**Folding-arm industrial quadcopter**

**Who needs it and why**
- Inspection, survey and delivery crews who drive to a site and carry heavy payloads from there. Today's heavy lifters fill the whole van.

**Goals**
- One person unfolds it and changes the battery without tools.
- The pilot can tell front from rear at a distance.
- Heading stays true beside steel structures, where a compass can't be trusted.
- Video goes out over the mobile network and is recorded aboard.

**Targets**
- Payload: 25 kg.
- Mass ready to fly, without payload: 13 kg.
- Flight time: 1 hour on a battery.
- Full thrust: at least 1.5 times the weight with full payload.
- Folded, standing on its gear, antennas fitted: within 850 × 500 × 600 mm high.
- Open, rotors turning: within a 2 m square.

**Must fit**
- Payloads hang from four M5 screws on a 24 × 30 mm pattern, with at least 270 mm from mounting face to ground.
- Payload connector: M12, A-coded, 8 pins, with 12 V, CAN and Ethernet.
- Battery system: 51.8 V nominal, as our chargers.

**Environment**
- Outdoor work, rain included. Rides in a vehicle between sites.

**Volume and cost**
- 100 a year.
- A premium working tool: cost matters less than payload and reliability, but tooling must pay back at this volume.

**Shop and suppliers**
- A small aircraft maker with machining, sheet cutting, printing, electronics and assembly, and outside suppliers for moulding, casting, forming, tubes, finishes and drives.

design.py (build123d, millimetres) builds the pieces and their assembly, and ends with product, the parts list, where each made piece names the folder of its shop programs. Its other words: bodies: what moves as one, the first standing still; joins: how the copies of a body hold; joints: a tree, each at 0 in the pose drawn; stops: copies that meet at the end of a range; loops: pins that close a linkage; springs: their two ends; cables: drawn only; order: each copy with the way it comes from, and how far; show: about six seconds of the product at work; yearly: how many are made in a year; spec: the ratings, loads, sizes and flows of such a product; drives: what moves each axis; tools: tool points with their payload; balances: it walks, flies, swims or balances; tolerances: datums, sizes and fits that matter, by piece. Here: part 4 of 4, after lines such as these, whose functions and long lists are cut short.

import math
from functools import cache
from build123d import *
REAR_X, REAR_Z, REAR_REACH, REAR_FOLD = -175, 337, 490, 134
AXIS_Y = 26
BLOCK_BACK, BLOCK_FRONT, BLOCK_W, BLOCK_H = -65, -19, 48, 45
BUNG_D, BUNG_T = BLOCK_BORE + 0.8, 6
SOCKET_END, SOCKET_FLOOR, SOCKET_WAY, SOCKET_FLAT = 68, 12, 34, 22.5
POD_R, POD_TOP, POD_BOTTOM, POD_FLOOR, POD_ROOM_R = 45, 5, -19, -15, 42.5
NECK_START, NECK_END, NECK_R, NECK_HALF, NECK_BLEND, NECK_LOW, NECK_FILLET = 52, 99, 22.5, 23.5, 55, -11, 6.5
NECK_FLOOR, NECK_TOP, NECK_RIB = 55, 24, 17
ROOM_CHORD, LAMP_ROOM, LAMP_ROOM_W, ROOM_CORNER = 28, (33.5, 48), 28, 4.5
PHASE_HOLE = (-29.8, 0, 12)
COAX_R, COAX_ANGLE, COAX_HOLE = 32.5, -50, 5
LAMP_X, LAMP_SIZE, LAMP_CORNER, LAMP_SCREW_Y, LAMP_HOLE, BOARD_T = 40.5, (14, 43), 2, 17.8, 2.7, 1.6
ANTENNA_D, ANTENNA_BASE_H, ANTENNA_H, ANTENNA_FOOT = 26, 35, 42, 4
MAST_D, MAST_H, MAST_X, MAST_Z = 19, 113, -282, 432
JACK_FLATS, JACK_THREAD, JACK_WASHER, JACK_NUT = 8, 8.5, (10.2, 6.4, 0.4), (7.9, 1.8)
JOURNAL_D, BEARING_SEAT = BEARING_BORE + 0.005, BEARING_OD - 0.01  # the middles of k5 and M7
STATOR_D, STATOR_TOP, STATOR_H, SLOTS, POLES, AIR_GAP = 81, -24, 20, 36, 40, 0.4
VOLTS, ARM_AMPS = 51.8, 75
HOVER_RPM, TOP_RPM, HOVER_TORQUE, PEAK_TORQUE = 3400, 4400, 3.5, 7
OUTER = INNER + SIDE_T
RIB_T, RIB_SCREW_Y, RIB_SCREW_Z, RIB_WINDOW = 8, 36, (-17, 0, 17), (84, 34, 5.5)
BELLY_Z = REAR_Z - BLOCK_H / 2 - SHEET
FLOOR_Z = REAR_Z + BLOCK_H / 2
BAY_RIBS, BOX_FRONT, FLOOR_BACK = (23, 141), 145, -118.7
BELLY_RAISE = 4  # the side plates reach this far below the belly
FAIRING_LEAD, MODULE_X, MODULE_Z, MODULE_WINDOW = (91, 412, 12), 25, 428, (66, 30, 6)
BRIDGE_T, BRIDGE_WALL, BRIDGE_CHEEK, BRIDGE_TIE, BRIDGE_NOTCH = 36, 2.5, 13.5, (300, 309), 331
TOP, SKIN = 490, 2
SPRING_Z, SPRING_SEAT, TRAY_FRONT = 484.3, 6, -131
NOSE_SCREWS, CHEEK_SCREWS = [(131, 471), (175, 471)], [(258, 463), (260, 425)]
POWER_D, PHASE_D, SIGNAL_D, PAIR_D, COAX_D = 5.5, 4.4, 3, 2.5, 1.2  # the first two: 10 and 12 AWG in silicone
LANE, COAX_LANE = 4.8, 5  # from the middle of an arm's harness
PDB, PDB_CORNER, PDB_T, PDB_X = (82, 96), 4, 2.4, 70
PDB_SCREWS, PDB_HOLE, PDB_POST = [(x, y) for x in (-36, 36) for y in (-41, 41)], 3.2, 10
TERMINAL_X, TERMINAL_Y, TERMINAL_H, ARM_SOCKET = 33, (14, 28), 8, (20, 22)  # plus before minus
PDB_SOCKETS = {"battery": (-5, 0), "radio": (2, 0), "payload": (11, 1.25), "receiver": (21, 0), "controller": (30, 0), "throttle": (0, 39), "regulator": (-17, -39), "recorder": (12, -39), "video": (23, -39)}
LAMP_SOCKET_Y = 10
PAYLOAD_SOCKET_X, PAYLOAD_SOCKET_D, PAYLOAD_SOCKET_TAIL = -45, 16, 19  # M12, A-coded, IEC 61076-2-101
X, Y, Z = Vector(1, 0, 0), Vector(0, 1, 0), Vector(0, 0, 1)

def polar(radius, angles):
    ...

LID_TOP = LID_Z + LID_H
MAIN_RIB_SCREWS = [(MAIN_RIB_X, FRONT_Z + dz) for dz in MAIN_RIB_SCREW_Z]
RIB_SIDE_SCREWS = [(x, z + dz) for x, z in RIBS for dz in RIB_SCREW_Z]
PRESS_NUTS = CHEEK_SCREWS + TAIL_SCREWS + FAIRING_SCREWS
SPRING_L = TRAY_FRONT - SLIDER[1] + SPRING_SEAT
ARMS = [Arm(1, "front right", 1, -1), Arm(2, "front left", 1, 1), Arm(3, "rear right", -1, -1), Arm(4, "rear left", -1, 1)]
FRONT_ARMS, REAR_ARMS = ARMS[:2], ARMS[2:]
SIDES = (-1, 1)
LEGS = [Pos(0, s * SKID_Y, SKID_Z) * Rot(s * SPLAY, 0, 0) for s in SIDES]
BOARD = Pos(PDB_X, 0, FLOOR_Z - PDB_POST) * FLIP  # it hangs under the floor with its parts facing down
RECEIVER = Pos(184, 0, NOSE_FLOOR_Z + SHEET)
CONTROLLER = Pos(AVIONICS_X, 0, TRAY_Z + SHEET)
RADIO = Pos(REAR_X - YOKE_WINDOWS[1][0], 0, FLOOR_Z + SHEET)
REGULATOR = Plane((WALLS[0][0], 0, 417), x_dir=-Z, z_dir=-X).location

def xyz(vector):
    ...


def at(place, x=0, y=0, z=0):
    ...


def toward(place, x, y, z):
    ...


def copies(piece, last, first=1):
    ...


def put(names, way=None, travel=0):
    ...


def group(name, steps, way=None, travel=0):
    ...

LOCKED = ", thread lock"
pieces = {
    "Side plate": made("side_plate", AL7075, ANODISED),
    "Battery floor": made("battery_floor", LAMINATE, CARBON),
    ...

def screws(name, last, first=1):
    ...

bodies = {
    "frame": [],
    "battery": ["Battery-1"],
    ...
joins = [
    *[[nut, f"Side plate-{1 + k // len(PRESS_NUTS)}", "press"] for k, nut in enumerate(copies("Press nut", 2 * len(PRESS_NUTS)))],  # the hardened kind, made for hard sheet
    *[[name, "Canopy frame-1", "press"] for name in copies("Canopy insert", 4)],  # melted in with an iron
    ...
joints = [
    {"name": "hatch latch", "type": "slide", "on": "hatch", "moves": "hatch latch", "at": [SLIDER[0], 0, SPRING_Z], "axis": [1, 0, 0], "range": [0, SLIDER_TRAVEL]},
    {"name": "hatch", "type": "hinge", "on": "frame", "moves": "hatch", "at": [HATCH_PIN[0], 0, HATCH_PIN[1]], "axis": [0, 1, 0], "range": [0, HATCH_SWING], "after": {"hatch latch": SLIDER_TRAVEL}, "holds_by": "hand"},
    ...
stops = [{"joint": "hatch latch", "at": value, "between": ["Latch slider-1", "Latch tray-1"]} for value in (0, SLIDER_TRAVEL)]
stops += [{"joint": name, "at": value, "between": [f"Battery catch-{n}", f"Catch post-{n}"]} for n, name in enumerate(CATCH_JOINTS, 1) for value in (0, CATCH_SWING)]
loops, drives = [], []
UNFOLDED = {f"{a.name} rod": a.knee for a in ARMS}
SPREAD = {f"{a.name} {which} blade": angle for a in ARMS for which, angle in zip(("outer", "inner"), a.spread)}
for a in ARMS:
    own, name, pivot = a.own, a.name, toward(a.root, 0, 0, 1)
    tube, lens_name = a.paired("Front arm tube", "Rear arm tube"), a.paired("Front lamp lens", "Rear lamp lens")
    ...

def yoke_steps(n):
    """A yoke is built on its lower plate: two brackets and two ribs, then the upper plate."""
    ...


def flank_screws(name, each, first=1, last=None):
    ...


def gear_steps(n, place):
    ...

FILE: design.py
def motor_steps(a):
    """The bearings are pressed onto the shaft by their inner rings, and with it into the carrier by their outer rings; the bell is pressed on last, with the shaft's top end backed."""
    own = a.own
    bearings = [[outer, inner] for outer, inner in zip(own("Bearing outer ring", 2), own("Bearing inner ring", 2))]
    spindle = [put(own("Motor shaft")), put(bearings[0], Z, 30), put(own("Shaft spacer") + own("Bearing spacer"), Z, 25), put(bearings[1], Z, 10), put(own("Circlip"), Z, 6)]
    return [put(own("Stator carrier")), *group(f"{a.name} spindle", spindle, -Z, 35), put(own("Bore circlip"), -Z, 15), put(own("Stator core") + own("Stator winding"), -Z, 40),
            *group(f"{a.name} bell", [put(own("Motor bell")), put(own("Magnet ring"), Z, 30)], -Z, 40),
            put(own("Pod housing"), Z, 15), put(own("Motor screw" + LOCKED, 4) + own("Phase grommet"), Z, 35), put(own("Lead grommet"), Vector(toward(a.pod, 1, 0, 0)), 55),
            {"put": own("Wall grommet"), "path": [xyz(Vector(toward(a.pod, 1, 0, 0)) * 6.5), [0, 0, 25]]}]


def lid_steps(a):
    """The pod is shut once it sits on its tube and all its leads are plugged."""
    own = a.own
    steps = [put(own("Lid gasket"), Z, 25), *group(f"{a.name} lid", [put(a.paired("Front pod lid", "Rear pod lid")), put(own("Speed controller"), -Z, 10), put(own("Controller screw" + LOCKED, 3), -Z, 20)], Z, 25),
             put(own("Lid screw" + LOCKED, 5), Z, 15), put(a.paired("Yellow lamp board", "Green lamp board"), Z, 25), put(own("Lamp screw" + LOCKED, 2), Z, 25), put(a.paired("Front lamp lens", "Rear lamp lens"), Z, 25)]
    if a.front:
        aerial = [put(own("Antenna base")), put(own("Antenna jack"), -Z, 45), put(own("Jack washer"), Z, 12), put(own("Jack nut"), Z, 12), put(own("Heading antenna"), Z, 12)]
        steps += [*group(f"{a.name} antenna", aerial, Z, 15), put(own("Antenna screw" + LOCKED, 3) + own("Coax grommet"), Z, 12)]
    return steps


def propeller_steps(a):
    """The propeller is built and balanced on the bench, then screwed to the bell."""
    own = a.own
    steps = [put(own("Propeller hub")), put(own("Bolt washer", 2), Z, 5), put(own("Blade bolt" + LOCKED, 2), Z, 40), put(own("Blade spring", 2), -Z, 30), put(own("Pressure washer", 2), -Z, 30),
             *[put(name, -Z, 30) for name in a.blade_names()], put(own("Blade washer", 2), -Z, 20), put(own("Hub plate"), -Z, 20), put(own("Nut washer", 2), -Z, 12), put(own("Blade nut", 2), -Z, 12)]
    return [*group(f"{a.name} propeller", steps, -Z, 10), put(own("Hub screw" + LOCKED, 4) + own("Centre screw" + LOCKED), -Z, 35)]


def arm_steps(a):
    """An arm is built and wired on the bench, then hung in its fork and given its latch. Its leads go through the bung to the board."""
    own, out, up = a.own, Vector(toward(a.socket, 1, 0, 0)), Vector(toward(a.root, 0, 0, 1))
    bushes, ahead = own("Pivot bush", 2), Vector(toward(a.root, 1, 0, 0))
    lever_steps = [put(own("Latch lever")), *[{"put": [name], "path": [xyz(up * (-s * 5)), xyz(Vector(toward(a.lever, 0, -1, 0)) * 15)]} for name, s in zip(own("Lever bush", 2), (1, -1))]]
    steps = [put(own("Tube socket")), put(bushes[0], up, 10), put(bushes[1], -up, 10), put(a.paired("Front arm tube", "Rear arm tube"), out, 65),
             put(own("Socket rivet"), Vector(toward(a.socket, 0, -1, 0)), 15), put(own("Pinch screw" + LOCKED, 2), up, 35),
             *group(f"{a.name} pod", motor_steps(a), out, 55), put(own("Pod rivet"), Z, 15), put(own("Clamp screw" + LOCKED, 4), -Z, 35), *lid_steps(a), *propeller_steps(a)]
    return [
        *group(f"{a.name} arm", steps, Y * a.side, 160), put(own("Pivot pin"), Z, 40), {"put": own("Pivot clip"), "path": [xyz(ahead * -10), [0, 0, -20], xyz(Y * (80 * a.side))]},
        *group(f"{a.name} lever", lever_steps, ahead, 25), put(own("Lever pin") + own("Lever trunnion"), Z, 25), {"put": own("Lever clip"), "path": [xyz(ahead * 10), [0, 0, -25]]},
        put(own("Socket trunnion"), up, 25), put(own("Latch rod" + LOCKED), Vector(toward(a.rod, -1, 0, 0)), 75)]


def side_steps(n, inward):
    return [put(f"Side plate-{n}"), put(copies("Press nut", n * NUTS, (n - 1) * NUTS + 1) + [f"Battery guide-{n}"], inward, 5),
            *group(f"catch post {n}", [put(f"Catch post-{n}"), put(f"Catch insert-{n}", Z, 12)], inward, 5)]


def frame_screws(k):
    """The screws that hold the leg bridge and the two bay ribs to one side plate."""
    return put(screws("Bridge screw", 4 * k + 4, 4 * k + 1) + screws("Side screw", (k + 1) * len(RIB_SIDE_SCREWS), k * len(RIB_SIDE_SCREWS) + YOKE_SIDE_SCREWS + 1), Y * SIDES[k], 15)


NUTS, YOKE_SIDE_SCREWS = len(PRESS_NUTS), len(RIB_SIDE_SCREWS) - len(BAY_RIBS) * len(RIB_SCREW_Z)
order = [
    # Bridge and ribs are screwed to the first side plate, and decks and walls bonded square in it, before the second goes on
    *side_steps(1, Y), put(["Leg bridge-1", "Rib-4", "Rib-5"], Y, 40), frame_screws(0), put(copies("Cross wall", 4), Y, 115),
    *group("floor", [put("Battery floor-1"), put(copies("Standoff", 4), -Z, 5), put(screws("Standoff screw", 4) + copies("Floor pad", 2), Z, 10)], Y, 115), put(screws("Floor screw", 6), Z, 15),
    *group("rear belly", [put("Rear belly-1"), put("Payload socket-1", -Z, 25), put("Socket nut-1", Z, 20)], Y, 115),
    *group("avionics", [put("Nose floor-1"), put(copies("Damper", 4) + ["Satellite receiver-1"], Z, 5), put(screws("Damper screw", 4), -Z, 10), put("Avionics tray-1", Z, 5), put(screws("Tray screw", 4) + ["Flight controller-1"], Z, 10)], Y, 115),
    *group("left side", side_steps(2, -Y), Y, 30), frame_screws(1),
    *group("front yoke", yoke_steps(1) + [*group("canopy", [put("Canopy frame-1"), put(copies("Canopy insert", 2), -Y, 6), put(copies("Canopy insert", 4, 3), Y, 6)], Z, 15),
                                          put(copies("Canopy sleeve", 4), Z, 8), put(screws("Canopy screw", 4), Z, 22)], Z, 120),
    *group("rear yoke", yoke_steps(2) + [put("Control radio-1", Z, 5)], -Z, 80),
    *flank_screws("Side screw", len(RIB_SIDE_SCREWS), last=YOKE_SIDE_SCREWS), *flank_screws("Main rib screw", len(MAIN_RIB_SCREWS)),
    *group("board", [put("Distribution board-1"), put("Battery plug-1", Z, 10)], -Z, 75), put(screws("Board screw", 4), -Z, 10), put(screws("Plug screw", 2), Z, 12), put("Regulator-1", -X, 5),
    *gear_steps(1, LEGS[0]), *gear_steps(2, LEGS[1]),
    put(["Video module-1", "Fairing grommet-1"], -Y, 8), put(["Recorder-1", "Fairing grommet-2"], Y, 8), put("Right fairing-1", -Y, 30), put("Left fairing-1", Y, 30), put("Battery-1", Z, 130),
    *[put(copies(piece, 2), Z, 25) for piece in ("Battery catch", "Catch washer", "Catch spring", "Catch bolt" + LOCKED)],
    *group("hatch", [put("Hatch-1"), put(copies("Hatch insert", 2), -Z, 20),
                     *group("hatch latch", [put("Latch tray-1"), put("Latch slider-1", Z, 12), {"put": ["Latch spring-1"], "from": [0, 0, 1], "travel": 10}], -Z, 15), put(screws("Latch screw", 2), -Z, 12)], Z, 40),
    put("Hatch pin-1", -Y, 50), put("Hatch pin-2", Y, 50), put("Nose cover-1", X, 200),
    *group("tail", [put("Tail cover-1"), {"put": ["Tail jack-1"], "path": [[0, 0, -JACK_THREAD - 0.1], [60, 0, 0]]}, put("Jack washer-3", Z, 12), put("Jack nut-3", Z, 12), put("Radio antenna-1", Z, 12)], -X, 90),
    *flank_screws("Cover screw", len(NOSE_SCREWS) + NUTS),
    *[step for a in REAR_ARMS + FRONT_ARMS for step in arm_steps(a)],
    # Every lead is screwed or plugged to the board from below; then the belly is shut
    {"put": ["Front belly-1"], "path": [[0, 0, -2 * BELLY_RAISE], [30, 0, 0]]}, put(screws("Belly screw", 4), -Z, 15),
]

# Rails
#   51.8 V (58.8 V when full), 112 A in loaded hover, 300 A for seconds: battery, its own switch and protection, 300 A anti-spark plug, distribution board.
#   51.8 V, 28 A in loaded hover and 75 A at most in each arm: two 10 AWG leads, with ring lugs on the board's M4 terminals and plugs at the speed controller. The motors are sensorless and have no brake.
#     Three 12 AWG phase leads with bullet plugs run the length of the pod's room, so that the lid can be lifted to plug them.
#   51.8 V, fused at 2 A: the regulator, which gives 12 V 5 A and 5 V 3 A back to the distribution board.
#   5 V: flight controller and satellite receiver. 12 V: control radio and, fused at 1.5 A, the payload socket. Each has a four-core lead: plus, minus and the CAN pair, which the board terminates twice.
#     The 5 V leads end in JST XA plugs and the 12 V leads in Molex SL; the payload's has a fifth way, for its screen. Plugs that are alike have the same pin-out.
#   12 V, 50 mA from each speed controller: its lamp board.
# Each throttle is a PWM line of its own: five cores from the flight controller to the board, two from there to each speed controller. All signal plugs latch.
# Coaxial leads join the three antennas to receiver and radio; the receiver's have MMCX plugs, which pass the lids' holes.
# Stop: the battery's button cuts every rail; the transmitter's stop switch disarms all four speed controllers, as does a silent throttle line.
RED, DARK = "red silicone", "black silicone"
HERE = Location()


def run(body, place, *stations):
    """Stations (point, heading) of a cable, given from a place on a body."""
    return [[body, at(place, *point), toward(place, *way)] for point, way in stations]


def cable(d, finish, *runs):
    return {"d": d, "finish": finish, "through": [station for stations in runs for station in stations]}


def from_board(point, heading=Z, height=0):
    return run("frame", BOARD, ((*point, PDB_T + height), heading))


def in_frame(*stations):
    return run("frame", HERE, *stations)


def through_arm(a, lane, side=0):
    """From the back of the hinge bracket, round the pivot and down the tube. The leads lie one above another, so that they fold together."""
    y, z, inward = AXIS_Y + side, lane * a.hand, 8
    return (run("frame", a.root, ((BLOCK_BACK, y, z), X), ((BLOCK_BACK + 2 * BUNG_T, y, z), X), ((4, y - inward, z), X))
            + run(f"{a.name} arm", a.socket, ((6, y - inward, z), X), ((SOCKET_END, y, z), X)))


def up_to_yoke(a, lane, y=AXIS_Y):
    return run("frame", a.root, ((BLOCK_BACK - 20 - lane, y, -(BLOCK_H / 2) * a.hand), Z * a.hand))


LUG_Z = FLOOR_Z - PDB_POST - PDB_T - TERMINAL_H


def arm_cables(a):
    arm, leads = f"{a.name} arm", []
    feeds = [(POWER_D, RED, TERMINAL_Y[0], LANE, (-2.8, -7.5)), (POWER_D, DARK, TERMINAL_Y[1], -LANE, (2.8, -7.5)), (PAIR_D, DARK, ARM_SOCKET[1], 0, (0, -2.6))]
    for d, finish, y, lane, (side, height) in feeds:
        if lane:
            way = from_board((a.end * TERMINAL_X, -a.side * y), X * a.end, TERMINAL_H)
        else:
            way = from_board((a.end * ARM_SOCKET[0], -a.side * y)) + in_frame(((PDB_X + a.end * (ARM_SOCKET[0] + 15), a.side * (y - 1), LUG_Z - 7), X * a.end))
        if a.front:
            way += in_frame(((121.5 - lane / 2, a.side * (y - 1), FLOOR_Z - 2), Z)) + up_to_yoke(a, lane)
        else:
            way += in_frame(((-BRIDGE_T / 2, a.side * y, LUG_Z), -X), ((FLOOR_BACK + 15, a.side * (y - 6), REAR_Z + 7 * (lane > 0)), -X))
        leads.append(cable(d, finish, way, through_arm(a, lane), run(arm, a.pod, ((NECK_END + 20, 0, lane), -X), ((NECK_FLOOR + 2, side, height), -X), ((25, side, height + 1), -X))))
    for y, (dx, dy) in zip((-4.6, 0, 4.6), polar(2.55, (-120, 0, 120))):
        leads.append(cable(PHASE_D, DARK, run(arm, a.pod, ((19, y, -5), -X), ((PHASE_HOLE[0] + dx + 14, y, -4.5), -X), ((PHASE_HOLE[0] + dx, dy, POD_BOTTOM), -Z), ((PHASE_HOLE[0] + dx, dy, STATOR_TOP + 3), -Z))))
    for finish, x in ((RED, -1), (DARK, 1)):
        leads.append(cable(1, finish, run(arm, a.pod, ((25, 4, -2.6 - 0.55 * x), X), ((LAMP_ROOM[0] + 1, 4, -2.6 - 0.55 * x), X), ((LAMP_X + x, LAMP_SOCKET_Y, 2), Z), ((LAMP_X + x, LAMP_SOCKET_Y, POD_TOP), Z))))
    if a.front:
        over_lid, crimp = a.pod * Rot(0, 0, COAX_ANGLE), LID_TOP + ANTENNA_BASE_H - SKIN - 4
        leads.append(cable(COAX_D, "brown plastic", run("frame", RECEIVER, ((-23, a.side * 11, 5.5), -X)), up_to_yoke(a, 0, AXIS_Y + COAX_LANE), through_arm(a, 0, COAX_LANE),
                           run(arm, a.pod, ((NECK_END + 20, -5, 0), -X), ((NECK_FLOOR + 2, -2.2, -2.6), -X), ((30, -2.2, -2.6), -X), ((26.4, -6, -2.4), (0, -1, 0.1)), ((26.5, -16, 3.5), (-0.3, -1, 0.5))),
                           run(arm, over_lid, ((COAX_R, 0, LID_TOP - 4), Z), ((COAX_R, 0, LID_TOP + 1), Z), ((COAX_R - 4.5, 0, LID_TOP + 5.5), -X), ((ANTENNA_D / 2 + 4, 0, LID_TOP + 1.3), -X), ((6, 0, LID_TOP + 1.3), -X),
                               ((-9.8, 0, crimp - 6), Z), ((-6, 0, crimp), X))))
    return leads


def into_fairing(side, port):
    """From under the front yoke through the side plate's grommet, to one of the three ports of a module."""
    (x, z, _), (dx, dz) = FAIRING_LEAD, polar(2.1, (-90, 150, 30))[port]
    level, socket_y = MODULE_Z + 11 * (port - 1), OUTER + (9 if side < 0 else 6)
    return in_frame(((x + dx, side * 40, z + dz), Y * side), ((x + dx, side * (OUTER + 2), z + dz), Y * side), ((x + dx - 11, side * (OUTER + 14), (z + dz + 2 * level) / 3), (-1, 0, port / 2)), ((MODULE_X + 39, side * socket_y, level), -X))


def backward(stations):
    return [[body, point, [-v for v in way]] for body, point, way in stations[::-1]]


def forward_and_up(name, y, x, rise_y):
    """From a socket of the board, under the arm leads and up through the floor's window."""
    return from_board(PDB_SOCKETS[name]) + in_frame(((max(PDB_X + PDB_SOCKETS[name][0] + 15, 105), y, 326), X), ((x, rise_y, 346), Z), ((x, rise_y, FLOOR_Z + 10), Z))


def to_tail(y):
    """Along the rear belly, through the rear yoke's rib and up through its window."""
    return in_frame(((-110, y, 328), -X), ((-147, y, 330), -X), ((-167.5, y, 355), Z))


PAYLOAD_TAIL = BELLY_Z + PAYLOAD_SOCKET_TAIL
cables = [
    *[lead for a in ARMS for lead in arm_cables(a)],
    cable(SIGNAL_D, DARK, forward_and_up("controller", 0, 129, 0), in_frame(((126, 0, 408), Z), ((148, 0, 430), X)), run("frame", CONTROLLER, ((-21, 0, 14), X))),
    cable(SIGNAL_D, DARK, forward_and_up("throttle", -37, 131, -30), in_frame(((129, -11, 408), Z), ((150, -11, 430), X)), run("frame", CONTROLLER, ((-21, -11, 14), X))),
    cable(SIGNAL_D, DARK, forward_and_up("receiver", 4, 131, 4), run("frame", RECEIVER, ((-36, 0, 5.5), X), ((-23, 0, 5.5), X))),
    cable(PAIR_D, DARK, forward_and_up("video", 37, 131, 30), in_frame(((112, 6, 394), (-1, -1, 0.5))), into_fairing(-1, 0)),
    cable(PAIR_D, DARK, forward_and_up("recorder", 33, 128, 32), in_frame(((108, 20, 398), (-1, 0, 0.7))), into_fairing(1, 0)),
    cable(SIGNAL_D, DARK, in_frame(((PAYLOAD_SOCKET_X, -1.7, PAYLOAD_TAIL), Z), ((PAYLOAD_SOCKET_X + 13, -2, PAYLOAD_TAIL + 13), X), ((BAY_RIBS[0], -7, 328), X), ((105, -7, 323), X), ((128, -7, 346), Z),
                                   ((128, -7, FLOOR_Z + 10), Z), ((106, -14, 399), (-1, -0.5, 0.6))), into_fairing(-1, 1)),
    cable(SIGNAL_D, DARK, backward(into_fairing(-1, 2)), into_fairing(1, 1)),
    cable(SIGNAL_D, DARK, from_board(PDB_SOCKETS["payload"]), in_frame(((66, 4, 326), -X), ((BAY_RIBS[0], 3, 331), -X), ((PAYLOAD_SOCKET_X + 13, 2, PAYLOAD_TAIL + 13), -X), ((PAYLOAD_SOCKET_X, 1.7, PAYLOAD_TAIL), -Z))),
    cable(4, DARK, from_board(PDB_SOCKETS["regulator"]), in_frame(((38, 37, 333), -X), ((-BRIDGE_T / 2, 35, 333), -X), ((-60, 24, 328), (-1, -0.4, 0))), to_tail(5.5), run("frame", REGULATOR, ((28, 5.5, 7), -X))),
    cable(SIGNAL_D, DARK, from_board(PDB_SOCKETS["radio"]), in_frame(((57, -2, 328), -X), ((0, -12, 324), -X), ((PAYLOAD_SOCKET_X, -15, 324), -X)), to_tail(-11), run("frame", RADIO, ((19, -11, 8), -X))),
    cable(COAX_D, "brown plastic", run("frame", RADIO, ((-19, 0, 8), -X)), in_frame(((-234, 0, 382), Z), ((-240, 0, 408), (-0.5, 0, 1)), ((MAST_X + 7, 0, MAST_Z - SKIN - 4), -X))),
]

product = {
    "name": "Folding-arm industrial quadcopter drone",
    "yearly": 100,
    "pieces": pieces,
    "bodies": bodies,
    "joins": joins,
    "joints": joints,
    "stops": stops,
    "loops": loops,
    "springs": [{"copy": "Latch spring-1", "from": ["hatch", [TRAY_FRONT, 0, SPRING_Z]], "to": ["hatch latch", [TRAY_FRONT - SPRING_L, 0, SPRING_Z]]}],
    "drives": drives,
    "tools": [{"on": "Leg bridge-1", "at": [0, 0, BRIDGE_TIE[0]], "payload_kg": 25}],
    "balances": True,
    "tolerances": {
        "Motor shaft": {"features": [{"at": [JOURNAL_D / 2, 0, STATOR_TOP - STATOR_H / 2], "size": "js5"}]},
        "Stator carrier": {"features": [{"at": [BEARING_SEAT / 2, 0, STATOR_TOP - STATOR_H / 2], "size": "JS7"}]},
    },
    "cables": cables,
    "order": order,
    "show": [
        {"move": {key: value for key, value in UNFOLDED.items() if key.startswith("front")}, "seconds": 1.3},
        {"move": {key: value for key, value in UNFOLDED.items() if key.startswith("rear")}, "seconds": 1.3},
        {"move": SPREAD, "seconds": 1},
        {"light": True, "seconds": 0.4},
        {"move": {f"{a.name} rotor": 1800 for a in ARMS}, "seconds": 3, "steady": True},
    ],
    "spec": {"grams": 13000, "volts": VOLTS, "run_hours": 1, "use": "outdoor, vehicle", "rpm": HOVER_RPM},
}
